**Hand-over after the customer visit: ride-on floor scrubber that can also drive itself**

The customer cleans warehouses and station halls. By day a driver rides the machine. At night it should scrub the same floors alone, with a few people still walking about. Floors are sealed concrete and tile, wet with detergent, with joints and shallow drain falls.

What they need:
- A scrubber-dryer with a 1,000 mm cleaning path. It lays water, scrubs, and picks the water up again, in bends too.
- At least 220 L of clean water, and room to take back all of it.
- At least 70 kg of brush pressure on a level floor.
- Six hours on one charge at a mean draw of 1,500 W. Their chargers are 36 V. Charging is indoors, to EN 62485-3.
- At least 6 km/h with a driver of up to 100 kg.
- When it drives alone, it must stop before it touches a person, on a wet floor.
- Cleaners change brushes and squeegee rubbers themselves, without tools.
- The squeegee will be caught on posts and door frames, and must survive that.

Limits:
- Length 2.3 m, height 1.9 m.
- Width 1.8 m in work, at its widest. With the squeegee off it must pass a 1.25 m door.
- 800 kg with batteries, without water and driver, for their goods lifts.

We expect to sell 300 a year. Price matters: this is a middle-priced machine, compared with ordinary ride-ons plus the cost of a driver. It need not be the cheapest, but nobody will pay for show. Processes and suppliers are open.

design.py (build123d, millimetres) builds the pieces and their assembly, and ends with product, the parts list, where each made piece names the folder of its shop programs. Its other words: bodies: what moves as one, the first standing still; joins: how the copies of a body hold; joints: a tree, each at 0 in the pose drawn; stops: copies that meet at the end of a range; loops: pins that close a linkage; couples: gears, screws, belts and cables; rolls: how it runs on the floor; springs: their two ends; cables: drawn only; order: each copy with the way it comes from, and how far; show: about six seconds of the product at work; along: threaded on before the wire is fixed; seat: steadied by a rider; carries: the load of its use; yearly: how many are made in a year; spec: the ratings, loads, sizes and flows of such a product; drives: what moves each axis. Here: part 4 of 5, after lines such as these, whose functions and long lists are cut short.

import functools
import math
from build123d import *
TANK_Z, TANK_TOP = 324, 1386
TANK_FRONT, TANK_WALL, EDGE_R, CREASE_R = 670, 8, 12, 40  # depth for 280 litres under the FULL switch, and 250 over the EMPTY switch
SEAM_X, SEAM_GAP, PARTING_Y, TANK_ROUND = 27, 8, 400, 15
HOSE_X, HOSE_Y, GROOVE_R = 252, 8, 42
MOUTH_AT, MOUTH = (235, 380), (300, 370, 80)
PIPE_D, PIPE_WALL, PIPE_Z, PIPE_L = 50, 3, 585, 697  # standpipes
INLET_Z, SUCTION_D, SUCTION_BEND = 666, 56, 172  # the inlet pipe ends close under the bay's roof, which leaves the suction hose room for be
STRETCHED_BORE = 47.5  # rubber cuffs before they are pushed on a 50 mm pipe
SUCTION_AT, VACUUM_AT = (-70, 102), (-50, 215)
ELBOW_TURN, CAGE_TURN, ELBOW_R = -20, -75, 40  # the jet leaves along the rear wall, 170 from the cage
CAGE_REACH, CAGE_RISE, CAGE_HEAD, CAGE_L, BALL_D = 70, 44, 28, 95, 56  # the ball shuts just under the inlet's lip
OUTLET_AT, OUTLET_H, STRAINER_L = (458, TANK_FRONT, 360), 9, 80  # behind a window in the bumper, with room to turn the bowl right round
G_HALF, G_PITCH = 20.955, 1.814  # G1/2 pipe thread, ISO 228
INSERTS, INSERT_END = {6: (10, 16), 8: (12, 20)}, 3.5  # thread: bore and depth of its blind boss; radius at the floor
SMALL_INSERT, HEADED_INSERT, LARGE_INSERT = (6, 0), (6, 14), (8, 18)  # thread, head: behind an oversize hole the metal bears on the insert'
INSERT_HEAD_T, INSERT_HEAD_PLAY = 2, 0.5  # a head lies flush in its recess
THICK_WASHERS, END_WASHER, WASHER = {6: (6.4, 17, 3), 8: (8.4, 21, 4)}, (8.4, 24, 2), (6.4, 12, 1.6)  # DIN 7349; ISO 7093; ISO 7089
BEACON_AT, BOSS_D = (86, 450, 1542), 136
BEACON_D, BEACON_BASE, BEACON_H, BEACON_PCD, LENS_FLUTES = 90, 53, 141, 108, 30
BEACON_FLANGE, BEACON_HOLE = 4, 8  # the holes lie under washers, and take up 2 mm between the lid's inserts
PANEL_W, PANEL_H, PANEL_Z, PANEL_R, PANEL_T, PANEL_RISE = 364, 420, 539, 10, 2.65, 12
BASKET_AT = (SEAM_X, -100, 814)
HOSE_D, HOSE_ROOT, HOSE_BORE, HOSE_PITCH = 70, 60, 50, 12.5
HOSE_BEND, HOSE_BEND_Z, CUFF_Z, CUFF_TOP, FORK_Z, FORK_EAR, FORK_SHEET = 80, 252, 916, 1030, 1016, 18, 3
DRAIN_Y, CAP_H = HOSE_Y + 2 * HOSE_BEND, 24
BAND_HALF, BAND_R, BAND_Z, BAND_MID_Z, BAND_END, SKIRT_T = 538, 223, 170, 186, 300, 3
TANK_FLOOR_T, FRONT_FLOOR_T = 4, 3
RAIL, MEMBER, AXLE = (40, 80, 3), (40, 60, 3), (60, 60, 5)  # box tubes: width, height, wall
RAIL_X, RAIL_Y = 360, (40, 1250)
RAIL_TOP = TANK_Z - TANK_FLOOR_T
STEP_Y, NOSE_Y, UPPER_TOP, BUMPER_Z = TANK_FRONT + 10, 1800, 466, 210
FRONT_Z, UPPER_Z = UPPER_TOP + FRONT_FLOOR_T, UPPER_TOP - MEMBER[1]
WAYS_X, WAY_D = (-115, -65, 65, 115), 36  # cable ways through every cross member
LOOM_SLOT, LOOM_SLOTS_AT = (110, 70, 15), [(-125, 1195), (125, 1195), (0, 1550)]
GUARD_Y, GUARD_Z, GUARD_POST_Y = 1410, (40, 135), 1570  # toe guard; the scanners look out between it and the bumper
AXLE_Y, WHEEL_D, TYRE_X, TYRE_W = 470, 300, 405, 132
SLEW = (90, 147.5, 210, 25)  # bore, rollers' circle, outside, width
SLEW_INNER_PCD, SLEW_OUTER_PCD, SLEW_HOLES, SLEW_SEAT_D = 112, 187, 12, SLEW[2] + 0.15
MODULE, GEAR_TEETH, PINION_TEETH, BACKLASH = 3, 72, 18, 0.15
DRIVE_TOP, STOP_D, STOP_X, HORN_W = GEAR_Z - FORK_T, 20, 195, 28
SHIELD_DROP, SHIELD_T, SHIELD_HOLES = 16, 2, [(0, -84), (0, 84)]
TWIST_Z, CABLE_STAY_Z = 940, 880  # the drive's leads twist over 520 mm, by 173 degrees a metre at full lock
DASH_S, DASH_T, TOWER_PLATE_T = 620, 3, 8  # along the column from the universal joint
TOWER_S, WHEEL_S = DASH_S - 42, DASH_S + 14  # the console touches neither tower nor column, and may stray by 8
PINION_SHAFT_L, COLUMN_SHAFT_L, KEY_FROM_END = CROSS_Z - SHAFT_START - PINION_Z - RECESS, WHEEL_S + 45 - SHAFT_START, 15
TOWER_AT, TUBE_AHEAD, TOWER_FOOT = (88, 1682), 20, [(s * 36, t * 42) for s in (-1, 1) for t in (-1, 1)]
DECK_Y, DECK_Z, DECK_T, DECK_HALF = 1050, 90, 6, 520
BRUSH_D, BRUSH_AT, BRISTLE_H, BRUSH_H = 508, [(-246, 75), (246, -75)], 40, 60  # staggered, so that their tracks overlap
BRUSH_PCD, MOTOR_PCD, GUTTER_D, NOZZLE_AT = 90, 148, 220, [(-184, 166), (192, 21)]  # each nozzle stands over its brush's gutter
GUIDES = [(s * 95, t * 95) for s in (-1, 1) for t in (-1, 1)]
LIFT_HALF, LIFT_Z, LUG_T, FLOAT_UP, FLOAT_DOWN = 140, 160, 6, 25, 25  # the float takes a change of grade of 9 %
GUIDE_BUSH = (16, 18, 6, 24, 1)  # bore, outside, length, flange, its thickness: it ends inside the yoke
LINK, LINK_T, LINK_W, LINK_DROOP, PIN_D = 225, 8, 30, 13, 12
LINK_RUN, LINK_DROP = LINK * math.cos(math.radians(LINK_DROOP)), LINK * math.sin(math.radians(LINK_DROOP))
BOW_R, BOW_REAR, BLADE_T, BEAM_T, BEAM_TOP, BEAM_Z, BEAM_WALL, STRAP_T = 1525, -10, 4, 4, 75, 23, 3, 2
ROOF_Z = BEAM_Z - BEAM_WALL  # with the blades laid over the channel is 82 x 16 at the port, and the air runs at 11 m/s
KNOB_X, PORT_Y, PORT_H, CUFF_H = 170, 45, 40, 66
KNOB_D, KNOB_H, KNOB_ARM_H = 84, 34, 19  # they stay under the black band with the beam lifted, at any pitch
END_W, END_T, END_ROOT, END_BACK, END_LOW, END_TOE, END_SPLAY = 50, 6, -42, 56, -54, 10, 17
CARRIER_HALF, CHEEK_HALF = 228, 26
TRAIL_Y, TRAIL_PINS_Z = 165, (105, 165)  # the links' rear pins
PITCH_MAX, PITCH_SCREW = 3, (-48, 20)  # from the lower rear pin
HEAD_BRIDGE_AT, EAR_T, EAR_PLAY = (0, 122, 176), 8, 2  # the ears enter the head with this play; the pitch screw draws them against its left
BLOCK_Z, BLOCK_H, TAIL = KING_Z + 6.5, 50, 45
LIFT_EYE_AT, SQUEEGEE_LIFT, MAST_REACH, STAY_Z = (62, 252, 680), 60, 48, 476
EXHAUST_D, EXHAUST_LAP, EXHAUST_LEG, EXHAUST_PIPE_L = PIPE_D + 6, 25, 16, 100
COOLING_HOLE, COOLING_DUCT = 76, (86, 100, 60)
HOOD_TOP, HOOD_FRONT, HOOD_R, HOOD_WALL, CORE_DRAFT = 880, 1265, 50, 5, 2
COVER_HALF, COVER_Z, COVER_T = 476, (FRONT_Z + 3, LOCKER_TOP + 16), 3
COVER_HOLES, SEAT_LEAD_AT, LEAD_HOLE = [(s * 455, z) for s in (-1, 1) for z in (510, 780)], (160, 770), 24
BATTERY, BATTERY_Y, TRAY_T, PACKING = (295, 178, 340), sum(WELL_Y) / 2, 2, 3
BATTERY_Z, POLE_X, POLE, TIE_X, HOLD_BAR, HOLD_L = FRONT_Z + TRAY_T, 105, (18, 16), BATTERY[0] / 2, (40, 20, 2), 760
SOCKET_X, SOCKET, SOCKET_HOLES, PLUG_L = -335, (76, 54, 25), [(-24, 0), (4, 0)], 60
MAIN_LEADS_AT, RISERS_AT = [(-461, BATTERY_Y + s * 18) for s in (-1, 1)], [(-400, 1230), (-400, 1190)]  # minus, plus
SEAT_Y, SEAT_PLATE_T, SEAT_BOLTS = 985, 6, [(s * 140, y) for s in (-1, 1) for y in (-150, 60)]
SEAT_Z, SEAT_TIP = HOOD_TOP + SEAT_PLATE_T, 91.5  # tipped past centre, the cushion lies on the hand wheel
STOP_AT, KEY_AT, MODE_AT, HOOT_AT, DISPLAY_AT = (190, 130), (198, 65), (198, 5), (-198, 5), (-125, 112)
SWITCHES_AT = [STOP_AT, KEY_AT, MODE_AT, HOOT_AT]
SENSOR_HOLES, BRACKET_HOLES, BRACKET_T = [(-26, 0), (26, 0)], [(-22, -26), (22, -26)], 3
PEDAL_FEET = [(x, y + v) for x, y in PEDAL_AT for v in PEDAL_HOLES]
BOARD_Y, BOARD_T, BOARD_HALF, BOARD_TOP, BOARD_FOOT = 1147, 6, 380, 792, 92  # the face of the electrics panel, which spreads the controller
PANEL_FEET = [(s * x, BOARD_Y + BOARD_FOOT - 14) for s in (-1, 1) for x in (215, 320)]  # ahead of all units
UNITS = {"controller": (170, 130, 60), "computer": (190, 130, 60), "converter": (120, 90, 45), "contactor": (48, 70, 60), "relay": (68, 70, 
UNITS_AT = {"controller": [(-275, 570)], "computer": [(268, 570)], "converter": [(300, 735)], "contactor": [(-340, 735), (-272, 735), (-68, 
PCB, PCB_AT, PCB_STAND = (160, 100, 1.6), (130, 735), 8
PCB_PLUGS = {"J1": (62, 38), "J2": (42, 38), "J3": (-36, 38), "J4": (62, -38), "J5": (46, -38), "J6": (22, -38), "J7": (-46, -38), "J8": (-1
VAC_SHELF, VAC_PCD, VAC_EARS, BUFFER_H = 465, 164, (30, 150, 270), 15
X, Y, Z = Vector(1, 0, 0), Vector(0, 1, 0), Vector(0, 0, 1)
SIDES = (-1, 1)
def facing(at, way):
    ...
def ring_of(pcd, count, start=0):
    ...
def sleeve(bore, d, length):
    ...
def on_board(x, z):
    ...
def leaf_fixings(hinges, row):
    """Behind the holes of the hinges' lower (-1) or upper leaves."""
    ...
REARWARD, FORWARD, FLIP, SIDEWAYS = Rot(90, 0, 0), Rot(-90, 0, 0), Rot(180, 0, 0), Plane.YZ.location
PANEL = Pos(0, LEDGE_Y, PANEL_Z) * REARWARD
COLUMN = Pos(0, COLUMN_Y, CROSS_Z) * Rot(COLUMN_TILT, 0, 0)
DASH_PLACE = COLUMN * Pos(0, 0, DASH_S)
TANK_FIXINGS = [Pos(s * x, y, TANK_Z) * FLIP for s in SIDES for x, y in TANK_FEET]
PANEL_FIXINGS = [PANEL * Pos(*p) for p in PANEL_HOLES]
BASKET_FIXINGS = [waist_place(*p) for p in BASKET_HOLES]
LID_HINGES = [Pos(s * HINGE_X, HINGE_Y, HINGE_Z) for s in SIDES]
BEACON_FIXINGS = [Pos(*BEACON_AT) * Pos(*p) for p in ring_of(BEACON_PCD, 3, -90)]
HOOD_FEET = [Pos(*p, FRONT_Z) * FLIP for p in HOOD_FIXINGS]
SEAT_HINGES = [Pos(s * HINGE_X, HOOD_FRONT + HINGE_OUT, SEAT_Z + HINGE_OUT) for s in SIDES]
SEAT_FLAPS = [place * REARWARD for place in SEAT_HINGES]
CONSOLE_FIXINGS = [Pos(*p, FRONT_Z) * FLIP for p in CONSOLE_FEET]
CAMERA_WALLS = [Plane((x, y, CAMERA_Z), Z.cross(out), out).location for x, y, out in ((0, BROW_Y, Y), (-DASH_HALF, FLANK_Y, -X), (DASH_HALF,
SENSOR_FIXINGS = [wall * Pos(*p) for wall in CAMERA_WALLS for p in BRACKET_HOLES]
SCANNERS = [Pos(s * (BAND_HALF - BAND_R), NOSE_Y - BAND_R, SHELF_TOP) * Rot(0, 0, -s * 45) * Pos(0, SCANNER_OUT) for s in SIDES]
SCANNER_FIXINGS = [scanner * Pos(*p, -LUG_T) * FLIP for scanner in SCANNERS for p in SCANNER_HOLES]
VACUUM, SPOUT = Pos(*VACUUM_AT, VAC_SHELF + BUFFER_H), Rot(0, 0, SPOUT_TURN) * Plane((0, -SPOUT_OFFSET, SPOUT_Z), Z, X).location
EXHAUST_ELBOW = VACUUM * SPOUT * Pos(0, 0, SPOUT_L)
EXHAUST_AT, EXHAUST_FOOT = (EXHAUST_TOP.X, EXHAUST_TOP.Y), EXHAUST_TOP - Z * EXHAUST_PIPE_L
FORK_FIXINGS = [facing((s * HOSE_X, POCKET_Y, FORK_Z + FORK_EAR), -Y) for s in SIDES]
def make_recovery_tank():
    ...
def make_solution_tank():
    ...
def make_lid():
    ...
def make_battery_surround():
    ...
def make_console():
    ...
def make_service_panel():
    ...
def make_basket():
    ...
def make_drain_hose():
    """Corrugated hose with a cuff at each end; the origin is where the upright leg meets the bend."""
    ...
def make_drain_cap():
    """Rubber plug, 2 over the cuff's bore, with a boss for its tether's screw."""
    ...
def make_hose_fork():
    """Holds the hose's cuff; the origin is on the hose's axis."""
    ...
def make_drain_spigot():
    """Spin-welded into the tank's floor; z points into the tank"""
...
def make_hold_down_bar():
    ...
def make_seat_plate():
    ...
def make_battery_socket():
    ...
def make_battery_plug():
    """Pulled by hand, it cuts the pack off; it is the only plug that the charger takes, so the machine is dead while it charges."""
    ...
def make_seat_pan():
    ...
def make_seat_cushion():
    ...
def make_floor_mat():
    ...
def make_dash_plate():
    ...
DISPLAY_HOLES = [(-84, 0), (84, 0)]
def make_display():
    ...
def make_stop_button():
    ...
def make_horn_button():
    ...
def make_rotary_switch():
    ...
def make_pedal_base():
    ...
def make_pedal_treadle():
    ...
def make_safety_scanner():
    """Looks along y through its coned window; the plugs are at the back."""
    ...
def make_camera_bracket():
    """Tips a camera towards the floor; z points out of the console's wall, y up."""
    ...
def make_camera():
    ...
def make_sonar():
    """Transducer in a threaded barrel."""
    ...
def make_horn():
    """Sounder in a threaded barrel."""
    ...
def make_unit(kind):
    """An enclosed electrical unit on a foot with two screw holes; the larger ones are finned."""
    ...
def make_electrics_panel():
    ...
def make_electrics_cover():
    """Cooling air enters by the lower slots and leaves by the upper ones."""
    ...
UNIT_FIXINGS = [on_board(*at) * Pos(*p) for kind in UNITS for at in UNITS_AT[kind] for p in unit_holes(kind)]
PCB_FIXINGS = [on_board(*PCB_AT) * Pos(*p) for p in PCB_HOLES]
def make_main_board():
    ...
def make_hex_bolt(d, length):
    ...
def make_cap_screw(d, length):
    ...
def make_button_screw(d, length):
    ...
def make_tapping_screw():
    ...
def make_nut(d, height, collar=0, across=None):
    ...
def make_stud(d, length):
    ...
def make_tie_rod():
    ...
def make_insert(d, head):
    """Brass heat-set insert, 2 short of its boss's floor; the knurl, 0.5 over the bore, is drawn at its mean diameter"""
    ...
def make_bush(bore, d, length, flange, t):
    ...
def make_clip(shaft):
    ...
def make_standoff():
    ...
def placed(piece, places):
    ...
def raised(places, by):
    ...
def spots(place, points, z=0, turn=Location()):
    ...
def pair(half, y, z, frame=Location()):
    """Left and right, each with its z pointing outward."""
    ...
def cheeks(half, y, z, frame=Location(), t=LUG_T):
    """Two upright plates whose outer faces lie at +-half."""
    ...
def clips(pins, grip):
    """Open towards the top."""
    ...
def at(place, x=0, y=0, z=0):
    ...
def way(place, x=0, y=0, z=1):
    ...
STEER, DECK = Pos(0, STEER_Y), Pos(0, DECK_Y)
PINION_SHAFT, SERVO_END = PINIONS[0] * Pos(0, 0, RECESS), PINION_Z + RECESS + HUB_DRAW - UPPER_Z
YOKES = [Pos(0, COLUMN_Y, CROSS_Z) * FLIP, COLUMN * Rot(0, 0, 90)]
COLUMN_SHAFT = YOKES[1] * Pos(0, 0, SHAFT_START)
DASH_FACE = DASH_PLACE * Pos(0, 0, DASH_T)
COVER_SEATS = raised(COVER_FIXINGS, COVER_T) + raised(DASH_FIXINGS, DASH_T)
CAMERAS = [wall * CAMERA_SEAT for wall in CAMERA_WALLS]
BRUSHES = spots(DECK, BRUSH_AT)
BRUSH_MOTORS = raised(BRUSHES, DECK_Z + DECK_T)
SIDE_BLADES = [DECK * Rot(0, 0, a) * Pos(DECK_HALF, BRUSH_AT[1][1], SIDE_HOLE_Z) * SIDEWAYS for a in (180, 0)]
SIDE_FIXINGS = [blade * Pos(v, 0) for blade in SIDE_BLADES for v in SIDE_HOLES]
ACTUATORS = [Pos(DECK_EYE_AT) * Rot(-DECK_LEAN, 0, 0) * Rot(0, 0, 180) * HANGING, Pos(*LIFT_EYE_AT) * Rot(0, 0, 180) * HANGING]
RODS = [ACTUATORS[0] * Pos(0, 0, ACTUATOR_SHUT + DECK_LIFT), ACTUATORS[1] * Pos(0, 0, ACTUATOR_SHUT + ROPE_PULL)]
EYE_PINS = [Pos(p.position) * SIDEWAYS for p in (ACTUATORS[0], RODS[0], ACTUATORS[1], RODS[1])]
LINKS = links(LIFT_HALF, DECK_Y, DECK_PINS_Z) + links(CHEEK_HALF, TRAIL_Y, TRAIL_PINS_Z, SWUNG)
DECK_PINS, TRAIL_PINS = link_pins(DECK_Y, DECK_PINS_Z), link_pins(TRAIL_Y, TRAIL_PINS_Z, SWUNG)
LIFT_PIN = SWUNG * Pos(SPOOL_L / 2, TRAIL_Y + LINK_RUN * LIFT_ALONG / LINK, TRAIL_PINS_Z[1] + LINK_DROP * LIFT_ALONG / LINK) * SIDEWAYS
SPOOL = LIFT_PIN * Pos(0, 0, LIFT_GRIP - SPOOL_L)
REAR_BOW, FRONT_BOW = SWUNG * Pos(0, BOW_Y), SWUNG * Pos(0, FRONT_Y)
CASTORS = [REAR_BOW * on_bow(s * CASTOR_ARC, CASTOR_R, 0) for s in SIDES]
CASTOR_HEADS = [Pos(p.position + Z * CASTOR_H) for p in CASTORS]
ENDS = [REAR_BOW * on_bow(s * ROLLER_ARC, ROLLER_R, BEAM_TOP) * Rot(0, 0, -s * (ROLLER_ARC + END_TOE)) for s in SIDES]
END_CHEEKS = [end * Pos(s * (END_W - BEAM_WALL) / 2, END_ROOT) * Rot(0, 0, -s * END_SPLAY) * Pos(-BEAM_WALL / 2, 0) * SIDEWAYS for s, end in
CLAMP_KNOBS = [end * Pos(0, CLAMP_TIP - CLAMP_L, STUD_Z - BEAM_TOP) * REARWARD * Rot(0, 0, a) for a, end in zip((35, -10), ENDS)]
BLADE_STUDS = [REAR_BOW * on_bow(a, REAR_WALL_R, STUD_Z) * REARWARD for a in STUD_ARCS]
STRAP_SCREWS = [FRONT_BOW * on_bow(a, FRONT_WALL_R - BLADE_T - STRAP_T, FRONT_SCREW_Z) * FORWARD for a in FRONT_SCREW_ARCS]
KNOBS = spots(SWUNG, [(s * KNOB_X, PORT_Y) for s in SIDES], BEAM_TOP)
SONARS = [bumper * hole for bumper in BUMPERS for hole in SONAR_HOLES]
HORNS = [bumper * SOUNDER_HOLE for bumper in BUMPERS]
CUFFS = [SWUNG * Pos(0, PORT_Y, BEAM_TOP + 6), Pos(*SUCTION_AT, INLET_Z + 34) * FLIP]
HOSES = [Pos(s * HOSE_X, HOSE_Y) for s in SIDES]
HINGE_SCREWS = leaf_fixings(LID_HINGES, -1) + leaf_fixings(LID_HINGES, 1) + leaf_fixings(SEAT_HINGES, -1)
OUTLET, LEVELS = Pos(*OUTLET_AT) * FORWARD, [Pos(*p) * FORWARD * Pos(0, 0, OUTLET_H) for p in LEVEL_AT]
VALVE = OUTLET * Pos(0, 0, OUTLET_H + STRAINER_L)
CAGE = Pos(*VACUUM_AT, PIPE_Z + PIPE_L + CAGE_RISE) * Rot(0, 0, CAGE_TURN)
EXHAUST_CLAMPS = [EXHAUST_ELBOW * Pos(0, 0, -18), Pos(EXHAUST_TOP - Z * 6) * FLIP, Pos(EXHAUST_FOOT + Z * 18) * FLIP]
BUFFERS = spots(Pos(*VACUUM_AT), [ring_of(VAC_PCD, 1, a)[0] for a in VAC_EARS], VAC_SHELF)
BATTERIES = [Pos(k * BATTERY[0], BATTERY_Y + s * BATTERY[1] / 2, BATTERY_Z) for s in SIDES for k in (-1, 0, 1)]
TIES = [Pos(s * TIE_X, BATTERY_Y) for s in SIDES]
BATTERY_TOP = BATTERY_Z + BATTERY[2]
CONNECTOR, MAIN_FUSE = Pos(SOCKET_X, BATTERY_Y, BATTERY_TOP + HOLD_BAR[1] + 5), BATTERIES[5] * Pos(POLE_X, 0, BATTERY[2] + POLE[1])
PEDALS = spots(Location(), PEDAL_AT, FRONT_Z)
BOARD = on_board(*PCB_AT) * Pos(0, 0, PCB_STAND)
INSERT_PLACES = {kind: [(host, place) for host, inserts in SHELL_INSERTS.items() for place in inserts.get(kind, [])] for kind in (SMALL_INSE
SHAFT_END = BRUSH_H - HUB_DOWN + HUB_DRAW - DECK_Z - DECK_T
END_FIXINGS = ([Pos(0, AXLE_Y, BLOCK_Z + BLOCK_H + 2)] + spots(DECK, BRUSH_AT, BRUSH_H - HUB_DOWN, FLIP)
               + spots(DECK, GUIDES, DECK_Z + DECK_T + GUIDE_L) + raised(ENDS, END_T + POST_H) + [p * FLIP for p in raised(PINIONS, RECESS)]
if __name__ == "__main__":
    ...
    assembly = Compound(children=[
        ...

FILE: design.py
        STEER * Pos(0, 0, CABLE_STAY_Z) * make_cable_stay(),  # Cable stay-1
        *placed(make_hex_bolt(8, 16), spots(Pos(*TOWER_AT), TOWER_FOOT, UPPER_Z + TOWER_PLATE_T)),  # Tower bolt
        YOKES[1] * Pos(0, 0, WHEEL_S) * make_hand_wheel(),  # Hand wheel-1
        *placed(sleeve(*END_WASHER), END_FIXINGS),  # End washer
        *placed(make_button_screw(8, 16), raised(END_FIXINGS, 2)),  # End screw
        COLUMN_SHAFT * Pos(0, 0, COLUMN_SHAFT_L + 8) * make_button_screw(8, 20),  # Wheel screw-1
        # Lifts
        *placed(make_link(), LINKS),  # Link
        *placed(make_bush(PIN_D, PIN_D + 2, 9, 20, 1), [link * Pos(x, 0) * FLIP for link in LINKS for x in (0, LINK)]),  # Link bush
        *placed(make_deck_pin(), DECK_PINS),  # Deck pin
        *placed(make_trail_pin(), TRAIL_PINS),  # Trail pin
        *placed(make_clip(PIN_D), clips(DECK_PINS, DECK_GRIP) + clips(TRAIL_PINS, TRAIL_GRIP) + clips([LIFT_PIN], LIFT_GRIP)),  # Link clip
        ACTUATORS[0] * make_actuator(),  # Actuator-1
        RODS[0] * make_actuator_rod(),  # Actuator rod-1
        ACTUATORS[1] * make_actuator(),  # Squeegee actuator-1
        RODS[1] * make_actuator_rod(),  # Squeegee actuator rod-1
        *placed(make_actuator_pin(), EYE_PINS),  # Actuator pin
        *placed(make_clip(10), clips(EYE_PINS, EYE_GRIP)),  # Actuator clip
        # Brush deck
        DECK * Pos(0, 0, LIFT_Z) * make_lift_yoke(),  # Lift yoke-1
        *placed(make_bush(*GUIDE_BUSH), spots(DECK, GUIDES, LIFT_Z + LUG_T)),  # Guide bush
        *placed(make_guide_post(), spots(DECK, GUIDES, DECK_Z + DECK_T)),  # Guide post
        *placed(make_hex_bolt(8, 20), spots(DECK, GUIDES, DECK_Z, FLIP)),  # Post screw
        *placed(make_deck_spring(), spots(DECK, GUIDES, DECK_Z + DECK_T)),  # Deck spring
        DECK * Pos(0, 0, DECK_Z) * make_deck_plate(),  # Deck plate-1
        *placed(make_brush_motor(), BRUSH_MOTORS),  # Brush motor
        *placed(make_brush_shaft(), BRUSH_MOTORS),  # Brush shaft
        *placed(make_hex_bolt(8, 20), [p for brush in BRUSHES for p in spots(brush, ring_of(MOTOR_PCD, 4, 45), DECK_Z, FLIP)]),  # Motor bolt
        *placed(make_brush_hub(), raised(BRUSHES, BRUSH_H)),  # Brush hub
        *placed(make_brush(), BRUSHES),  # Brush
        *placed(make_pot_magnet(), [p for brush in BRUSHES for p in spots(brush, MAGNETS_AT, BRUSH_H + HUB_FLANGE[0], FLIP)]),  # Brush magnet
        *placed(make_drive_pin(), [p for brush in BRUSHES for p in spots(brush, DRIVE_PINS_AT, BRUSH_H + HUB_FLANGE[1], FLIP)]),  # Drive pin
        *placed(make_side_blade(), SIDE_BLADES),  # Side blade
        *placed(make_side_strap(), raised(SIDE_BLADES, BLADE_T)),  # Side strap
        *placed(make_nozzle(), spots(DECK, NOZZLE_AT, DECK_Z + DECK_T)),  # Nozzle
        # Squeegee
        SWUNG * Pos(0, AXLE_Y, BLOCK_Z) * make_swing_block(),  # Swing block-1
        *placed(make_swing_cheek(), cheeks(CHEEK_HALF, AXLE_Y, 0, SWUNG)),  # Swing cheek
        facing(HOOKS[0], SPRING_WAY) * make_centring_spring(),  # Centring spring-1
        *placed(make_head_cheek(), cheeks(CHEEK_HALF, TRAIL_Y, TRAIL_PINS_Z[0], SWUNG)),  # Head cheek
        SWUNG * Pos(*HEAD_BRIDGE_AT) * make_head_bridge(),  # Head bridge-1
        LIFT_PIN * make_lift_pin(),  # Lift pin-1
        SPOOL * make_rope_spool(),  # Rope spool-1
        SWUNG * Pos(0, 0, BEAM_TOP) * make_carrier(),  # Carrier-1
        *placed(make_carrier_ear(), cheeks(CHEEK_HALF - LUG_T - EAR_PLAY / 2, TRAIL_Y, TRAIL_PINS_Z[0], SWUNG * Pos(-EAR_PLAY / 2, 0), EAR_T)),  # Carrier ear
        pair(CHEEK_HALF, TRAIL_Y + PITCH_SCREW[0], TRAIL_PINS_Z[0] + PITCH_SCREW[1], SWUNG)[0] * make_hex_bolt(8, 16),  # Pitch screw-1
        SWUNG * Pos(0, 0, BEAM_TOP - BEAM_T) * make_beam_top(),  # Beam top-1
        REAR_BOW * make_beam_rear_wall(),  # Beam rear wall-1
        FRONT_BOW * make_beam_front_wall(),  # Beam front wall-1
        SWUNG * Pos(0, 0, ROOF_Z) * make_channel_roof(),  # Channel roof-1
        SWUNG * Pos(0, PORT_Y, ROOF_Z) * make_suction_stub(),  # Suction stub-1
        *placed(make_castor_tab(), raised(CASTORS, BEAM_TOP)),  # Castor tab
        *placed(make_end_bracket(), ENDS),  # End bracket
        *placed(make_end_cheek(), END_CHEEKS),  # End cheek
        *placed(make_roller_post(), raised(ENDS, END_T)),  # Roller post
        *placed(make_stud(6, 8), BLADE_STUDS),  # Blade stud
        *placed(make_stud(10, 25), KNOBS),  # Knob stud
        REAR_BOW * make_rear_blade(),  # Rear blade-1
        REAR_BOW * make_rear_strap(),  # Rear strap-1
        *placed(make_clamp_knob(), CLAMP_KNOBS),  # Clamp knob
        FRONT_BOW * make_front_blade(),  # Front blade-1
        FRONT_BOW * make_front_strap(),  # Front strap-1
        *placed(make_blade_knob(), STRAP_SCREWS + raised(SIDE_FIXINGS, BLADE_T + STRAP_T)),  # Blade knob
        *placed(make_squeegee_knob(), raised(KNOBS, LUG_T)),  # Squeegee knob
        *placed(make_suction_cuff(), CUFFS),  # Suction cuff
        *placed(make_castor_stem(), CASTOR_HEADS),  # Castor stem
        *placed(make_castor_fork(), CASTOR_HEADS),  # Castor fork
        *placed(make_castor_wheel(), [head * CASTOR_AXLE for head in CASTOR_HEADS]),  # Castor wheel
        *placed(make_nut(10, 5), raised(CASTORS, BEAM_TOP - 5)),  # Castor nut
        *placed(sleeve(10.5, 34, 16), raised(CASTORS, BEAM_TOP + BEAM_T)),  # Castor collar
        *placed(make_castor_knob(), raised(CASTORS, BEAM_TOP + BEAM_T + 16)),  # Castor knob
        *placed(make_roller(), raised(ENDS, END_T + 5.1)),  # Bumper roller
        # Tanks and lid
        Location() * make_recovery_tank(),  # Recovery tank-1
        Location() * make_solution_tank(),  # Solution tank-1
        Location() * make_lid(),  # Lid-1
        *placed(make_insert(*SMALL_INSERT), [place for _, place in INSERT_PLACES[SMALL_INSERT]]),  # Small insert
        *placed(make_insert(*HEADED_INSERT), [place for _, place in INSERT_PLACES[HEADED_INSERT]]),  # Headed insert
        *placed(make_insert(*LARGE_INSERT), [place for _, place in INSERT_PLACES[LARGE_INSERT]]),  # Large insert
        *placed(sleeve(*THICK_WASHERS[8]), raised(TANK_FIXINGS, TANK_FLOOR_T) + raised(HOOD_FEET + CONSOLE_FIXINGS, FRONT_FLOOR_T)),  # Body washer
        *placed(make_hex_bolt(8, 25), raised(TANK_FIXINGS, TANK_FLOOR_T + THICK_WASHERS[8][2])),  # Tank bolt
        *placed(make_mouth_seal(), [Pos(s * MOUTH_AT[0], MOUTH_AT[1], TANK_TOP) for s in SIDES]),  # Mouth seal
        *placed(make_hinge_leaf(-1), LID_HINGES + SEAT_HINGES),  # Hinge leaf
        *placed(make_hinge_leaf(1), LID_HINGES + SEAT_FLAPS),  # Hinge flap
        *placed(make_button_screw(6, 16), raised(HINGE_SCREWS, 4)),  # Hinge screw
        Pos(*BEACON_AT) * make_beacon_base(),  # Beacon base-1
        Pos(*BEACON_AT) * make_beacon_lens(),  # Beacon lens-1
        *placed(sleeve(*WASHER), raised(BEACON_FIXINGS, BEACON_FLANGE)),  # Beacon washer
        *placed(make_button_screw(6, 16), raised(BEACON_FIXINGS, BEACON_FLANGE + WASHER[2])),  # Beacon screw
        PANEL * make_service_panel(),  # Service panel-1
        *placed(sleeve(*WASHER), raised(PANEL_FIXINGS, PANEL_T)),  # Panel washer
        *placed(make_button_screw(6, 16), raised(PANEL_FIXINGS, PANEL_T + WASHER[2])),  # Panel screw
        Pos(*BASKET_AT) * make_basket(),  # Basket-1
        *placed(make_button_screw(6, 25), raised(BASKET_FIXINGS, 15)),  # Basket screw
        *placed(make_drain_hose(), raised(HOSES, HOSE_BEND_Z)),  # Drain hose
        *placed(make_drain_cap(), raised(HOSES, CUFF_TOP)),  # Drain cap
        *placed(make_tapping_screw(), raised(HOSES, CUFF_TOP + CAP_H)),  # Tether screw
        *placed(make_hose_fork(), raised(HOSES, FORK_Z)),  # Hose fork
        *placed(make_button_screw(6, 12), raised(FORK_FIXINGS, FORK_SHEET)),  # Fork screw
        *placed(make_drain_spigot(), [Pos(s * HOSE_X, DRAIN_Y, TANK_Z) for s in SIDES]),  # Drain spigot
        *placed(make_hose_clamp(HOSE_ROOT), [Pos(s * HOSE_X, DRAIN_Y, HOSE_BEND_Z + 30) for s in SIDES]),  # Hose clamp
        # Suction and water
        Pos(*SUCTION_AT, INLET_Z) * make_inlet_pipe(),  # Inlet pipe-1
        Pos(*VACUUM_AT, PIPE_Z) * make_standpipe(),  # Standpipe-1
        Pos(*SUCTION_AT, PIPE_Z + PIPE_L) * Rot(0, 0, ELBOW_TURN) * make_inlet_elbow(),  # Inlet elbow-1
        CAGE * make_float_cage(),  # Float cage-1
        CAGE * Pos(-CAGE_REACH, 0, 3 - CAGE_L + BALL_D / 2) * make_float_ball(),  # Float ball-1
        VACUUM * make_vacuum_motor(),  # Vacuum motor-1
        Pos(*VACUUM_AT, TANK_Z) * sleeve(*COOLING_DUCT),  # Cooling duct-1
        EXHAUST_ELBOW * make_exhaust_elbow(),  # Exhaust elbow-1
        Pos(EXHAUST_FOOT) * make_exhaust_pipe(),  # Exhaust pipe-1
        Location() * make_exhaust_hose(),  # Exhaust hose-1
        *placed(make_hose_clamp(EXHAUST_D), EXHAUST_CLAMPS),  # Exhaust clamp
        Pos(*EXHAUST_AT, RAIL_TOP + TANK_FLOOR_T / 2) * FLIP * make_grommet(EXHAUST_D + 4, TANK_FLOOR_T),  # Exhaust grommet-1
        Pos(*VACUUM_AT, PIPE_Z - 26) * sleeve(STRETCHED_BORE, PIPE_D + 8, 50),  # Vacuum sleeve-1
        *placed(make_buffer(), BUFFERS),  # Buffer
        *placed(make_cap_screw(6, 10), raised(BUFFERS, BUFFER_H + 4)),  # Vacuum screw
        *placed(make_outlet_boss(), [OUTLET] + raised(LEVELS, -OUTLET_H)),  # Outlet boss
        OUTLET * Pos(0, 0, OUTLET_H) * make_strainer(),  # Strainer-1
        VALVE * make_water_valve(),  # Water valve-1
        *placed(make_level_switch(), LEVELS),  # Level switch
        # Batteries and electrics
        *placed(make_battery(), BATTERIES),  # Battery

        Pos(0, BATTERY_Y, BATTERY_Z) * make_battery_packing(),  # Battery packing-1
        Pos(-HOLD_L / 2, BATTERY_Y, BATTERY_TOP + HOLD_BAR[1] / 2) * SIDEWAYS * make_hold_down_bar(),  # Hold-down bar-1
        *placed(make_tie_rod(), raised(TIES, BATTERY_TOP + HOLD_BAR[1] + 12)),  # Tie rod
        *placed(make_nut(8, 6.5, across=14), [p * FLIP for p in raised(TIES, UPPER_TOP)]),  # Floor nut
        *placed(make_nut(8, 6.8, 2.4), raised(TIES, BATTERY_TOP + HOLD_BAR[1])),  # Tie nut
        MAIN_FUSE * make_main_fuse(),  # Main fuse-1
        CONNECTOR * make_battery_socket(),  # Battery socket-1
        CONNECTOR * make_battery_plug(),  # Battery plug-1
        *placed(make_button_screw(6, 30), spots(CONNECTOR, SOCKET_HOLES, SOCKET[2])),  # Socket screw
        Location() * make_electrics_panel(),  # Electrics panel-1
        *placed(make_cap_screw(6, 16), spots(Location(), PANEL_FEET, FRONT_Z + BOARD_T)),  # Foot screw
        on_board(*UNITS_AT["controller"][0]) * make_unit("controller"),  # Traction controller-1
        on_board(*UNITS_AT["computer"][0]) * make_unit("computer"),  # Navigation computer-1
        on_board(*UNITS_AT["converter"][0]) * make_unit("converter"),  # Converter-1
        *placed(make_unit("contactor"), [on_board(*p) for p in UNITS_AT["contactor"]]),  # Contactor
        on_board(*UNITS_AT["relay"][0]) * make_unit("relay"),  # Safety relay-1
        on_board(*UNITS_AT["fuse block"][0]) * make_unit("fuse block"),  # Fuse block-1
        on_board(*UNITS_AT["busbar"][0]) * make_unit("busbar"),  # Busbar-1
        *placed(make_cap_screw(5, 10), raised(UNIT_FIXINGS, 4)),  # Unit screw
        *placed(make_standoff(), PCB_FIXINGS),  # Standoff
        BOARD * make_main_board(),  # Main board-1
        *placed(make_cap_screw(3, 6), raised(PCB_FIXINGS, PCB_STAND + PCB[2])),  # Board screw
        # Seat and console
        Location() * make_battery_surround(),  # Battery surround-1
        *placed(make_hex_bolt(8, 25), raised(HOOD_FEET + CONSOLE_FIXINGS, FRONT_FLOOR_T + THICK_WASHERS[8][2])),  # Body bolt
        Pos(0, HOOD_FRONT + COVER_T) * REARWARD * make_electrics_cover(),  # Electrics cover-1
        *placed(sleeve(*THICK_WASHERS[6]), COVER_SEATS),  # Cover washer
        *placed(make_button_screw(6, 16), raised(COVER_SEATS, THICK_WASHERS[6][2])),  # Cover screw
        Pos(0, 0, HOOD_TOP) * make_seat_plate(),  # Seat plate-1
        *placed(make_grommet(LEAD_HOLE, COVER_T), spots(Location(), MAIN_LEADS_AT + RISERS_AT, UPPER_TOP + FRONT_FLOOR_T / 2, FLIP) + [facing((SEAT_LEAD_AT[0], HOOD_FRONT + COVER_T / 2, SEAT_LEAD_AT[1]), Y)]),  # Plate grommet
        *placed(make_button_screw(6, 10), raised(leaf_fixings(SEAT_FLAPS, 1), 4)),  # Plate screw
        Pos(0, SEAT_Y, SEAT_Z) * make_seat_pan(),  # Seat pan-1
        Pos(0, SEAT_Y, SEAT_Z) * make_seat_cushion(),  # Seat cushion-1
        *placed(make_hex_bolt(8, 20), spots(Pos(0, SEAT_Y), SEAT_BOLTS, HOOD_TOP, FLIP)),  # Seat bolt
        Location() * make_console(),  # Console-1
        DASH_PLACE * make_dash_plate(),  # Dash plate-1
        *placed(make_button_screw(6, 12), raised(SENSOR_FIXINGS, BRACKET_T)),  # Dash screw
        DASH_FACE * Pos(*DISPLAY_AT) * make_display(),  # Display-1
        *placed(make_button_screw(5, 16), spots(DASH_FACE * Pos(*DISPLAY_AT), DISPLAY_HOLES, 6)),  # Display screw
        *placed(make_nut(5, 4.7, 1.5), spots(DASH_PLACE * Pos(*DISPLAY_AT), DISPLAY_HOLES, 0, FLIP)),  # Display nut
        *placed(make_button_screw(5, 10), [p for camera in CAMERAS for p in spots(camera, SENSOR_HOLES, -BRACKET_T, FLIP)]),  # Trim screw
        DASH_FACE * Pos(*STOP_AT) * make_stop_button(),  # Stop button-1
        DASH_FACE * Pos(*KEY_AT) * make_rotary_switch(),  # Key switch-1
        DASH_FACE * Pos(*MODE_AT) * make_rotary_switch(),  # Mode switch-1
        DASH_FACE * Pos(*HOOT_AT) * make_horn_button(),  # Horn button-1
        *placed(sleeve(22, 29, 6), spots(DASH_PLACE, SWITCHES_AT, 0, FLIP) + [p * FLIP for p in raised(SONARS + HORNS, -SKIRT_T)]),  # Switch nut
        *placed(make_pedal_base(), PEDALS),  # Pedal base
        *placed(make_pedal_treadle(), PEDALS),  # Pedal treadle
        *placed(make_cap_screw(6, 12), spots(Location(), PEDAL_FEET, FRONT_Z + 4)),  # Pedal screw
        Pos(0, 0, FRONT_Z) * make_floor_mat(),  # Floor mat-1
        # Sensors
        *placed(make_safety_scanner(), SCANNERS),  # Safety scanner
        *placed(make_button_screw(5, 16), SCANNER_FIXINGS),  # Scanner screw
        *placed(make_camera_bracket(), CAMERA_WALLS),  # Camera bracket
        *placed(make_camera(), CAMERAS),  # Depth camera
        Location() * make_safety_edge(),  # Safety edge-1
        *placed(make_sonar(), SONARS),  # Sonar
        *placed(make_horn(), HORNS),  # Horn
    ])


# ======== The product

PITCHES = {3: 0.5, 5: 0.8, 6: 1, 8: 1.25, 10: 1.5, 12: 1.75, 22: 1.5, 84: 2, G_HALF: G_PITCH}


def thread(male, d, start, end):
    return {"male": male, "d": d, "pitch": PITCHES[d], "from": start, "to": end}


def tapped(d, points, z0, z1):
    return [thread(False, d, (*p, z0), (*p, z1)) for p in points]


def made(folder, stuff):
    return {"folder": folder, "material": stuff[0], "finish": stuff[1]}


def bought(name, material, finish, grams, threads=None):
    return {"bought": name, "material": material, "finish": finish, "grams": grams} | ({"threads": threads} if threads else {})


def standard(name):
    """Screws without a lock nut have a locking patch to DIN 267-28, which no join lists"""
    return {"bought": name, "material": "stainless steel", "finish": "stainless steel"}


def bush(size, grams):
    return bought(f"flanged plain bush {size}, plastic", "filled pa6 with solid lubricant", "dark grey plastic", grams)


def heat_set(d, head, grams):
    length = INSERTS[d][1] - 2
    return bought(f"heat-set insert M{d} x {length}, knurled" + (f", head {head} x {INSERT_HEAD_T}" if head else ""), "brass", "brass", grams, tapped(d, [(0, 0)], 0, -length))


def some(name, *numbers):
    return [f"{name}-{k}" for k in numbers]


def each(name, count, first=1):
    return some(name, *range(first, first + count))


def joined(kind, copies, *hosts):
    """The copies are shared out evenly among the hosts."""
    return [[copy, hosts[k * len(hosts) // len(copies)], kind] for k, copy in enumerate(copies)]


def put(copies, towards=None, travel=None):
    step = {"put": [copies] if isinstance(copies, str) else copies}
    return step | ({"from": list(towards), "travel": travel} if travel else {})


def put_by(copies, *path):
    return put(copies) | {"path": [list(move) for move in path]}


def put_along(copies, places, travel):
    """Each comes in along its place's z; those that point the same way share a step."""
    steps = {}
    for copy, place in zip(copies, places):
        steps.setdefault(tuple(round(v, 5) + 0 for v in way(place)), []).append(copy)
    return [put(together, towards, travel) for towards, together in steps.items()]


def group(name, *steps):
    return {"group": name, "steps": list(steps)}


def hinge(name, on, moves, place, span=None, **more):
    return {"name": name, "type": "hinge", "on": on, "moves": moves, "at": at(place), "axis": way(place)} | ({"range": span} if span else {}) | more


def slide(name, on, moves, place, span, **more):
    return hinge(name, on, moves, place, span, **more) | {"type": "slide"}


def loop(a, b, place):
    return {"between": [a, b], "at": at(place), "axis": way(place)}


def lead(d, colour, *route):
    """A cable along straight runs, with bends of 3.5 diameters; a name in the route is the body that carries what follows."""
    body, corners = "frame", []
    for item in route:
        if isinstance(item, str):
            body = item
        else:
            corners.append((body, Vector(*item)))
    runs = [b[1] - a[1] for a, b in zip(corners, corners[1:])]
    through = [(*corners[0], runs[0])]
    for k, ((body, p), a, b) in enumerate(zip(corners[1:], runs, runs[1:])):
        back = min(3.5 * d * math.tan(math.radians(a.get_angle(b)) / 2), a.length * (0.49 if k else 0.95), b.length * (0.49 if k < len(runs) - 2 else 0.95))
        through += [(body, p - a.normalized() * back, a), (body, p + b.normalized() * back, b)] if back > 1 else [(body, p, b)]
    through.append((*corners[-1], runs[-1]))
    return {"d": d, "finish": colour, "through": [[body, list(p), list(v.normalized())] for body, p, v in through]}


INSERT_LIST = [(f"{name}-{k + 1}", host, place) for kind, name in ((SMALL_INSERT, "Small insert"), (HEADED_INSERT, "Headed insert"), (LARGE_INSERT, "Large insert")) for k, (host, place) in enumerate(INSERT_PLACES[kind])]


def suction_hose(spans=6, plain=0.15):
    """Its slack lies in a bow of three arcs behind the service panel, and lets the beam swing to both stops.
    A ribbed stretch hose, which closes up as the beam lifts; drawn smooth"""
    start, end = (Vector(at(cuff, z=CUFF_H)) for cuff in CUFFS)
    across, forward, rise = end - start
    turn, lean = math.degrees(math.asin(math.hypot(across, rise) / (4 * SUCTION_BEND))), math.degrees(math.atan2(-across, rise))
    with BuildLine() as slack:
        arc = JernArc((0, 0), (0, 1), SUCTION_BEND, lean - turn)
        arc = JernArc(arc @ 1, arc % 1, SUCTION_BEND, 2 * turn)
        JernArc(arc @ 1, arc % 1, SUCTION_BEND, -lean - turn)
    path, through = slack.wire(), []
    for t in (k / spans for k in range(spans + 1)):
        u = max(0, t - plain) / (1 - plain)  # after its first, plain part the hose also eases forward, over the vacuum bracket
        point = start + Vector((path @ t).X, forward * u * u * (3 - 2 * u), (path @ t).Y)
        heading = Vector((path % t).X, forward * 6 * u * (1 - u) / (1 - plain) / path.length, (path % t).Y)
        through.append(["squeegee" if point.Z < LOW_WAY_Z else "frame", list(point), list(heading.normalized())])
    return {"d": SUCTION_D, "finish": BLACK, "through": through}


def with_inserts(shell):
    copies, places = zip(*[(copy, place) for copy, host, place in INSERT_LIST if host == shell])
    return [put(shell), *put_along(copies, places, 30)]


def pinned(name, *numbers):
    """Pins with their clips."""
    clip, before = {"Deck pin": ("Link clip", 0), "Trail pin": ("Link clip", 8), "Lift pin": ("Link clip", 16), "Actuator pin": ("Actuator clip", 0)}[name]
    return [copy for k in numbers for copy in (f"{name}-{k}", *each(clip, 2, before + 2 * k - 1))]


def bushed(*numbers):
    return [copy for k in numbers for copy in (f"Link-{k}", *each("Link bush", 2, 2 * k - 1))]


def link_steps(numbers, out, *onward):
    return [step for k in numbers for step in (group(f"link {k}", put(f"Link-{k}"), put(bushed(k)[1:], way(LINKS[k - 1], z=-1), 15)),
                                               put_by(f"@link {k}", way(LINKS[k - 1], z=out), *onward, -Z * 350))]


def rear_wheel_steps(k, out):
    bearing = lambda n: [f"Wheel bearing outer-{n}", f"Wheel bearing inner-{n}"]
    return [group(f"rear wheel {k}", put([f"Rear rim-{k}", f"Rear tyre-{k}"]), put(bearing(k), -out, 30), put(f"Bearing spacer-{k}", out, 120), put(bearing(k + 2), out, 40)),
            put(f"@rear wheel {k}", out, 140), put(f"Axle washer-{k}", out, 30), put(f"Axle bolt-{k}", out, 50)]


def plug(name, along=0):
    """Foot of a plug on the main board."""
    return Vector(at(BOARD, PCB_PLUGS[name][0] - along, PCB_PLUGS[name][1], PCB[2]))


def port(kind, dx=0, dz=0, k=0):
    """A terminal on a unit's face."""
    x, z = UNITS_AT[kind][k]
    return Vector(x + dx, BOARD_Y + UNITS[kind][2], z + dz)


def side_port(kind, towards, along, out, k=0):
    """A terminal in a unit's side, so far out from the panel."""
    (x, z), (w, h, _) = UNITS_AT[kind][k], UNITS[kind]
    return Vector(x + towards.X * w / 2 + along * abs(towards.Z), BOARD_Y + out, z + towards.Z * h / 2 + along * abs(towards.X))


def jumper(d, colour, a, b, out):
    """From face to face, so far out from the panel."""
    return lead(d, colour, a, (a.X, BOARD_Y + out, a.Z), (b.X, BOARD_Y + out, b.Z), b)


def drop(start, out, x, y, z):
    """Forward from a face, and down through a slot in the floor."""
    return [start, (start.X, BOARD_Y + out, start.Z), (x, BOARD_Y + out, min(start.Z - 35, 655)), (x, y, 500), (x, y, z)]


def ahead(start, out, k, dx, dz):
    """Through way k of both cross members under the driver's feet, and up into the console."""
    x, z = WAYS_X[k] + dx, WAY_Z + dz
    foot = (math.copysign(38, x) + dx, LOOM_SLOTS_AT[2][1] - dz + (18 if k in (0, 3) else -14))
    return [*drop(start, out, x + (0, -20, 20, 0)[k], 1185 + dz, z), (x, 1235, z), (x, 1480, z), (*foot, z), (*foot, 740)]


def astern(start, out, x, y, k, dx, dz):
    """Back through way k of the cross member under the batteries."""
    return [*drop(start, out, x, y, WAY_Z + dz), (WAYS_X[k] + dx, 930, WAY_Z + dz)]


def to_tanks(start, out, x, y, dx):
    """Up the gap between the tanks and the battery surround."""
    return [*astern(start, out, x, y, 2, dx, 0), (WAYS_X[2] + dx, 815, WAY_Z), (SEAM_X + dx, 760, 388), (SEAM_X + dx, TANK_FRONT + 4, 388), (SEAM_X + dx, TANK_FRONT + 4, 1040)]


def to_guard(start, out, k, side):
    """As lead k of a flat loom under the floor, and down beside a post of the toe guard."""
    x, y, z, along = 88 + 7 * k, 1330 - 7 * k, UPPER_Z - 8, side * (RAIL_X - 28 - 6 * k)
    return [*drop(start, out, x, 1204, z), (x, y, z), (along, y, z - 6 * k), (along, GUARD_POST_Y + 55, z - 6 * k), (along, GUARD_POST_Y + 55, 200)]


def under_dash(point, depth):
    return [at(DASH_FACE, *point, -depth - 60), at(DASH_FACE, *point, -depth)]


def pole(battery, side):
    return Vector(at(BATTERIES[battery], side * POLE_X, 0, BATTERY[2] + 10))


def strap(a, b):
    """From pole to pole."""
    rim = (b - a).normalized() * POLE[0] / 2
    return lead(10, BLACK, a + rim, b - rim)


def main_lead(k, top):
    """From the socket down the end of the well, under the partition, and up into the locker."""
    s, (x0, y0) = SIDES[k], MAIN_LEADS_AT[k]
    start = Vector(at(CONNECTOR, -SOCKET[0] / 2, y0 - BATTERY_Y, SOCKET[2] / 2))
    return [start, (x0, y0, start.Z), (x0, y0, 408 + 8 * s), (RISERS_AT[k][0], 1100, 408 + 8 * s), (*RISERS_AT[k], 408 + 8 * s), (*RISERS_AT[k], top)]


FRAME, STRONG_STEEL, ZINC = ("mild steel S235", "#222629 paint"), ("structural steel S355", "#222629 paint"), ("mild steel S235", "zinc steel")
GEAR_STEEL, SHAFT_STEEL, STAINLESS = ("steel C45", "blackened steel"), ("steel C45", "zinc steel"), ("stainless steel 304", "stainless steel")
ALLOY, ALLOY_SHEET, BLACK_ALLOY = ("aluminium 6061-T6", "aluminium"), ("aluminium 5052-H32", "aluminium"), ("aluminium 5052-H32", "#222629 paint")
GREEN, FITTING, BLADE = ("HDPE", "#12a143 plastic"), ("HDPE", "black plastic"), ("rubber NR", "#d35a5f rubber")
REAR_WHEEL = "heavy-duty wheel 300 x 132, polyurethane on cast iron, seats 72, 2000 kg"
SLEW_RING = "bolted crossed roller bearing 90 x 210 x 25, static 76.8 kN"
HUB_DRIVE = "hub motor drive wheel 300 x 100, 36 V 1500 W, planetary gearbox 24:1, with spring brake and two-channel safety encoder"
STEER_SERVO = "servo gear motor 36 V 150 W, planetary gearbox 64:1, 25 N m, with CAN driver and absolute encoder"
BRUSH_DRIVE = "brushless gear motor 36 V 750 W, planetary gearbox 9:1, 300 rpm, sealed output, with CAN driver, current limit and thermal cut-out"
LIFTER = "electric linear actuator 24 V 3 A, 2200 N, 12 mm/s, stroke 125, self-locking, with end switches and potentiometer"
FAST_LIFTER = "electric linear actuator 24 V 3 A, 750 N, 35 mm/s, stroke 125, with load brake, adjustable end switches and potentiometer"
CARDAN = "universal joint 20 x 40 x 110, keyed, DIN 808"
CASTOR = "swivel castor 50 x 26, stem M10 x 75, 40 kg"
COLUMN_UNIT = "self-aligning oval flange bearing unit UCFL 204"
TORQUE_HINGE = "torque hinge 80 x 144 with a stop at 90 degrees, 14 N m, slotted for M6"
BATTERY_CONNECTOR = "keyed two-pole battery and charging connector 175 A, both halves"
LENS_THREAD = (BEACON_D - 6, (0, 0, BEACON_BASE), (0, 0, BEACON_BASE + 8))
SWITCH_THREAD = [thread(True, 22, (0, 0, -0.5), (0, 0, -14))]
SHAFT_CIRCLIP = bought("shaft circlip DIN 471 20 x 1.2, groove 19 x 1.3", "spring steel", "blackened steel", 1.5) | {"flexible": True}
HOSE_CLIP = bought("worm-drive hose clip 50-70 x 12, DIN 3017", "stainless steel", "stainless steel", 30)
RED, BLACK, GREY = "red rubber", "black rubber", "grey rubber"
WAY_Z, LOW_WAY_Z, SHIELD_Z = UPPER_TOP - MEMBER[1] / 2, RAIL_TOP - MEMBER[1] / 2, DRIVE_TOP - SHIELD_DROP + 6
STEER_RATIO = GEAR_TEETH / PINION_TEETH
TRAIL_SWEEP = LINK_DROOP + math.degrees(math.asin((SQUEEGEE_LIFT - LINK_DROP) / LINK))
RIGHT, AHEAD, UP_COLUMN = Vector(way(SWUNG, 1, 0, 0)), Vector(way(SWUNG, 0, 1, 0)), Vector(way(COLUMN))
BEAM_WELDS = ["Beam rear wall-1", "Beam front wall-1", "Suction stub-1", *each("Castor tab", 2), *each("End bracket", 2), *each("Knob stud", 2)]
HANDS = ((1, "left"), (2, "right"))

product = {
    "name": "Ride-on autonomous floor scrubber",
    "yearly": 300,
    "pieces": {
        "Tank floor": made("tank_floor", FRAME),
        "Front floor": made("front_floor", FRAME),
        "Lower rail": made("lower_rail", FRAME),
        "Upper rail": made("upper_rail", FRAME),
        "Cross member": made("cross_member", FRAME),
        "Grommet": bought("sleeve grommet 36 x 32 x 40", "rubber EPDM", "black rubber", 16),
        "Loom grommet": bought("grommet strip for 3 mm sheet, 335 long", "rubber EPDM", "black rubber", 7),
        "Hose grommet": bought("grommet strip for 4 mm sheet, 690 long", "rubber EPDM", "black rubber", 15),
        "Actuator grommet": bought("grommet strip for 4 mm sheet, 250 long", "rubber EPDM", "black rubber", 5),
        "Steering stop": made("steering_stop", FRAME),
        "Step post": made("step_post", FRAME),
        "Axle post": made("axle_post", FRAME),
        "Axle beam": made("axle_beam", FRAME),
        "Stub axle": made("stub_axle", STRONG_STEEL),
        "King pin": made("king_pin", STRONG_STEEL),
        "Spring post": made("spring_post", FRAME),
        "Corner band": made("corner_band", FRAME),
        "Middle band": made("middle_band", FRAME),
        "Groove back": made("groove_back", FRAME),
        "Bumper": made("bumper", FRAME),
        "Step": made("step", FRAME),
        "Toe guard": made("toe_guard", FRAME),
        "Guard shelf": made("guard_shelf", FRAME),
        "Guard post": made("guard_post", FRAME),
        "Bridge bearer": made("bridge_bearer", FRAME),
        "Exhaust hanger": made("exhaust_hanger", FRAME),
        "Head plate": made("head_plate", FRAME),
        "Deck hanger": made("deck_hanger", FRAME),
        "Actuator bridge": made("actuator_bridge", FRAME),
        "Actuator tab": made("actuator_tab", FRAME),
        "Actuator mast": made("actuator_mast", FRAME),
        "Actuator stay": made("actuator_stay", FRAME),
        "Vacuum bracket": made("vacuum_bracket", FRAME),
        "Weld nut": bought("hexagon weld nut DIN 929 M6", "mild steel", "steel", 3, tapped(6, [(0, 0)], 0, 5)),
        "Bracket screw": standard("ISO4762 M6x12"),
        "Battery tray": made("battery_tray", FRAME),
        "Rear tyre": bought(REAR_WHEEL, "polyurethane", "black rubber", 4100),
        "Rear rim": bought(REAR_WHEEL, "cast iron", "dark grey paint", 9600),
        "Wheel bearing outer": bought("ball bearing 6207-2RS, 35 x 72 x 17", "bearing steel", "ground steel", 150),
        "Wheel bearing inner": bought("ball bearing 6207-2RS, 35 x 72 x 17", "bearing steel", "ground steel", 140),
        "Bearing spacer": made("bearing_spacer", ZINC),
        "Axle washer": bought("washer DIN 440 M12, 13.5 x 44 x 4", "steel", "zinc steel", 43),
        "Axle bolt": standard("ISO4017 M12x25"),
        "Steering bearing outer": bought(SLEW_RING, "bearing steel", "ground steel", 2900),
        "Steering bearing inner": bought(SLEW_RING, "bearing steel", "ground steel", 2000, tapped(8, ring_of(SLEW_INNER_PCD, SLEW_HOLES, 15), 0, SLEW[3])),
        "Bearing screw": standard("ISO4762 M8x25"),
        "Steering gear": made("steering_gear", GEAR_STEEL),
        "Fork plate": made("fork_plate", ZINC),
        "Gear screw": standard("ISO4762 M8x60"),
        "Cable shield": made("cable_shield", ZINC),
        "Shield screw": standard("ISO4762 M6x12"),
        "Drive motor": bought(HUB_DRIVE, "aluminium and steel", "aluminium", 25000),
        "Drive rim": bought(HUB_DRIVE, "cast iron", "dark grey paint", 8000),
        "Drive tyre": bought(HUB_DRIVE, "polyurethane", "black rubber", 2500),
        "Drive brake": bought(HUB_DRIVE, "steel", "zinc steel", 2200),
        "Drive encoder": bought(HUB_DRIVE, "aluminium", "black plastic", 150),
        "Drive bolt": standard("ISO4017 M12x25"),
        "Steering motor": bought(STEER_SERVO, "steel", "black paint", 3900),
        "Steering output": bought(STEER_SERVO, "steel", "steel", 400, tapped(8, [(0, 0)], SERVO_END, SERVO_END + 18)),
        "Servo screw": standard("ISO4762 M6x16"),
        "Pinion": made("pinion", GEAR_STEEL),
        "Idler": made("idler", GEAR_STEEL),
        "Idler stud": made("idler_stud", SHAFT_STEEL),
        "Idler bolt": standard("ISO4017 M12x25"),
        "Idler circlip": SHAFT_CIRCLIP,
        "Shaft circlip": SHAFT_CIRCLIP,
        "Column housing": made("column_housing", ALLOY),
        "Housing screw": standard("ISO4762 M6x20"),
        "Pivot bush": bush("20 x 23 x 21.5, flange 30", 4),
        "Column bearing": bought(COLUMN_UNIT, "cast iron", "dark grey paint", 380),
        "Column ring": bought(COLUMN_UNIT, "bearing steel", "ground steel", 90, [thread(False, 6, at(COLLAR_GRUB, z=-6), at(COLLAR_GRUB, z=-10))]),
        "Column bolt": standard("ISO4017 M10x20"),
        "Pinion shaft": made("pinion_shaft", SHAFT_STEEL),
        "Column shaft": made("column_shaft", SHAFT_STEEL),
        "Joint yoke": bought(CARDAN, "steel", "blackened steel", 290, [thread(False, 6, at(YOKE_GRUB), at(YOKE_GRUB, z=-10))]),
        "Joint cross": bought(CARDAN, "steel", "steel", 50),
        "Key": bought("parallel key DIN 6885 A 6 x 6 x 20", "steel C45", "steel", 5),
        "Set screw": standard("ISO4026 M6x10"),
        "Tower foot": made("tower_foot", FRAME),
        "Tower tube": made("tower_tube", FRAME),
        "Tower head": made("tower_head", FRAME),
        "Cable stay": made("cable_stay", FRAME),
        "Tower bolt": standard("ISO4017 M8x16"),
        "Hand wheel": bought("steering wheel 360, three spokes, keyed steel hub 20", "PP on steel", "black plastic", 1300),
        "End washer": bought("large washer ISO 7093 M8, 8.4 x 24 x 2", "stainless steel", "stainless steel", 6),
        "End screw": standard("ISO7380 M8x16"),
        "Wheel screw": standard("ISO7380 M8x20"),
        "Link": made("link", ZINC),
        "Link bush": bush("12 x 14 x 9, flange 20", 0.8),
        "Deck pin": made("deck_pin", STAINLESS),
        "Trail pin": made("trail_pin", STAINLESS),
        "Link clip": standard("DIN6799 9"),
        "Actuator": bought(LIFTER, "aluminium and steel", "aluminium", 1350),
        "Actuator rod": bought(LIFTER, "stainless steel", "chrome", 480),
        "Squeegee actuator": bought(FAST_LIFTER, "aluminium and steel", "aluminium", 1350),
        "Squeegee actuator rod": bought(FAST_LIFTER, "stainless steel", "chrome", 480),
        "Actuator pin": made("actuator_pin", ("stainless steel 420", "stainless steel")),
        "Actuator clip": standard("DIN6799 8"),
        "Lift yoke": made("lift_yoke", STRONG_STEEL),
        "Guide bush": bush("16 x 18 x 6, flange 24", 0.8),
        "Guide post": made("guide_post", STAINLESS),
        "Post screw": standard("ISO4017 M8x20"),
        "Deck spring": made("deck_spring", STAINLESS),
        "Deck plate": made("deck_plate", ALLOY_SHEET),
        "Brush motor": bought(BRUSH_DRIVE, "steel", "black paint", 12000, tapped(8, ring_of(MOTOR_PCD, 4, 45), 0, 16)),
        "Brush shaft": bought(BRUSH_DRIVE, "stainless steel", "steel", 400, tapped(8, [(0, 0)], SHAFT_END, SHAFT_END + 18)),
        "Motor bolt": standard("ISO4017 M8x20"),
        "Brush hub": made("brush_hub", ALLOY),
        "Brush": bought("disc scrubbing brush 508 (20 inch), PP bristles, steel clutch plate", "PP and steel", "#1b1c1e plastic", 3400),
        "Brush magnet": bought("pot magnet 25 x 8 with M6 stud, 150 N", "steel", "zinc steel", 28, [thread(True, 6, (0, 0, 0), (0, 0, -10))]),
        "Drive pin": standard("ISO2338 10x30"),
        "Side blade": made("side_blade", BLADE),
        "Side strap": made("side_strap", STAINLESS),
        "Nozzle": bought("hose barb fitting M12, hose 10 mm, straight", "brass", "brass", 22, [thread(True, 12, (0, 0, 0), (0, 0, -9))]),
        "Swing block": made("swing_block", FRAME),
        "Swing cheek": made("swing_cheek", STRONG_STEEL),
        "Centring spring": made("centring_spring", STAINLESS),
        "Head cheek": made("head_cheek", FRAME),
        "Head bridge": made("head_bridge", FRAME),
        "Lift pin": made("lift_pin", STAINLESS),
        "Rope spool": made("rope_spool", STAINLESS),
        "Carrier": made("carrier", FRAME),
        "Carrier ear": made("carrier_ear", FRAME),
        "Pitch screw": standard("ISO4017 M8x16"),
        "Beam top": made("beam_top", STAINLESS),
        "Beam rear wall": made("beam_rear_wall", STAINLESS),
        "Beam front wall": made("beam_front_wall", STAINLESS),
        "Channel roof": made("channel_roof", STAINLESS),
        "Suction stub": made("suction_stub", STAINLESS),
        "Castor tab": made("castor_tab", STAINLESS),
        "End bracket": made("end_bracket", STAINLESS),
        "End cheek": made("end_cheek", STAINLESS),
        "Roller post": made("roller_post", STAINLESS),
        "Blade stud": bought("weld pin 6 x 8, ISO 13918 UT", "stainless steel 304", "stainless steel", 2),
        "Knob stud": bought("weld stud M10 x 25, ISO 13918 PT", "stainless steel 304", "stainless steel", 14, [thread(True, 10, (0, 0, 1), (0, 0, 25))]),
        "Rear blade": made("rear_blade", BLADE),
        "Rear strap": made("rear_strap", STAINLESS),
        "Clamp knob": bought("four-arm knob 50 with stainless stud M6 x 40", "PA6", "black plastic", 20, [thread(True, 6, (0, 0, 0), (0, 0, -CLAMP_L))]),
        "Front blade": made("front_blade", BLADE),
        "Front strap": made("front_strap", STAINLESS),
        "Blade knob": bought("knurled knob 32 x 16 with stainless stud M5 x 16", "PA6", "black plastic", 12, [thread(True, 5, (0, 0, 0), (0, 0, -BLADE_KNOB_L))]),
        "Squeegee knob": bought(f"four-arm knob {KNOB_D} x {KNOB_H} with M10 bush", "PA6", "#f9b01e plastic", 70, tapped(10, [(0, 0)], 0, 26)),
        "Suction cuff": bought("hose cuff 50", "rubber EPDM", "black rubber", 80),
        "Castor stem": bought(CASTOR, "stainless steel", "stainless steel", 85, [thread(True, 10, (0, 0, 0), (0, 0, 75))]),
        "Castor fork": bought(CASTOR, "stainless steel", "stainless steel", 75),
        "Castor wheel": bought(CASTOR, "polyurethane", "#7d8184 plastic", 50),
        "Castor nut": standard("ISO4035 M10"),
        "Castor collar": bought("spacer sleeve 10.5 x 34 x 16", "aluminium", "aluminium", 35),
        "Castor knob": bought("four-arm knob 54 with M10 through bush", "PA6", "black plastic", 30, tapped(10, [(0, 0)], 0, 30)),
        "Bumper roller": bought("deflector roller 110 x 30, plain bore 16", "polyurethane", "#a7adbb plastic", 310),
        "Recovery tank": made("recovery_tank", GREEN),
        "Solution tank": made("solution_tank", GREEN),
        "Lid": made("lid", ("HDPE", "#66717f plastic")),
        "Small insert": heat_set(*SMALL_INSERT, 6),
        "Headed insert": heat_set(*HEADED_INSERT, 7),
        "Large insert": heat_set(*LARGE_INSERT, 12),
        "Tank bolt": standard("ISO4017 M8x25"),  # bolts in inserts are tightened to 5 N m, about 3 kN
        "Mouth seal": bought("EPDM sponge bulb edge seal 16 x 10.5, 30 N/m, joined to a ring", "foam", "black rubber", 70),
        "Hinge leaf": bought(TORQUE_HINGE, "stainless steel", "stainless steel", 240),
        "Hinge flap": bought(TORQUE_HINGE, "stainless steel", "stainless steel", 220),
        "Hinge screw": standard("ISO7380 M6x16"),
        "Beacon base": bought("LED flashing beacon 24 V 5 W", "ABS", "black plastic", 190, [thread(True, *LENS_THREAD)]),
        "Beacon lens": bought("LED flashing beacon 24 V 5 W", "PC", "#d9681a plastic", 90, [thread(False, *LENS_THREAD)]),
        "Beacon washer": standard("ISO7089 M6"),
        "Beacon screw": standard("ISO7380 M6x16"),
        "Service panel": made("service_panel", ("ABS", "#1c1d21 plastic")),
        "Panel washer": standard("ISO7089 M6"),
        "Panel screw": standard("ISO7380 M6x16"),
        "Basket": bought("lattice bicycle basket 400 x 240 x 310", "PP", "#1b1719 plastic", 1200),
        "Basket screw": standard("ISO7380 M6x25"),
        "Drain hose": bought("corrugated drain hose 50 with cuffs, 1.1 m", "rubber EPDM", "#1d1f22 plastic", 650),
        "Drain cap": made("drain_cap", ("rubber EPDM", "black rubber")),
        "Tether screw": standard("TAPPING 4.2x9.5"),
        "Hose fork": made("hose_fork", ("stainless steel 304", "black paint")),
        "Fork screw": standard("ISO7380 M6x12"),
        "Drain spigot": made("drain_spigot", FITTING),
        "Hose clamp": HOSE_CLIP,
        "Inlet pipe": made("inlet_pipe", FITTING),
        "Standpipe": made("standpipe", FITTING),
        "Inlet elbow": bought("rubber elbow for 50 mm pipe, 90 degrees", "rubber EPDM", "black rubber", 90),
        "Float cage": bought("float shut-off with mesh screen for a 50 mm standpipe", "PP", "white plastic", 135),
        "Float ball": bought("float shut-off with mesh screen for a 50 mm standpipe", "PP", "orange plastic", 12),
        "Vacuum motor": bought("three-stage tangential bypass vacuum motor 36 V 560 W, 17 kPa, 36 L/s", "steel", "zinc steel", 3100),
        "Cooling duct": bought("EPDM sponge sleeve 86 x 100 x 60", "rubber EPDM", "black rubber", 40),
        "Exhaust elbow": bought("rubber elbow with two sockets for 50 mm pipe, 90 degrees", "rubber EPDM", "black rubber", 125),
        "Exhaust pipe": made("exhaust_pipe", ("PP", "grey plastic")),
        "Exhaust hose": bought("wire-reinforced ducting hose 50 with cuff, 0.5 m", "rubber EPDM", "black rubber", 260),
        "Exhaust clamp": HOSE_CLIP,
        "Exhaust grommet": bought("grommet 60 x 56 for 4 mm sheet", "rubber EPDM", "black rubber", 7),
        "Vacuum sleeve": bought("straight hose coupler 50 x 50", "rubber EPDM", "black rubber", 40),
        "Buffer": bought("anti-vibration mount 15 x 15, M6 male and female", "steel and NR", "black rubber", 9, [thread(True, 6, (0, 0, 0), (0, 0, -10))] + tapped(6, [(0, 0)], BUFFER_H, BUFFER_H - 8)),
        "Vacuum screw": standard("ISO4762 M6x10"),
        "Outlet boss": made("outlet_boss", FITTING),
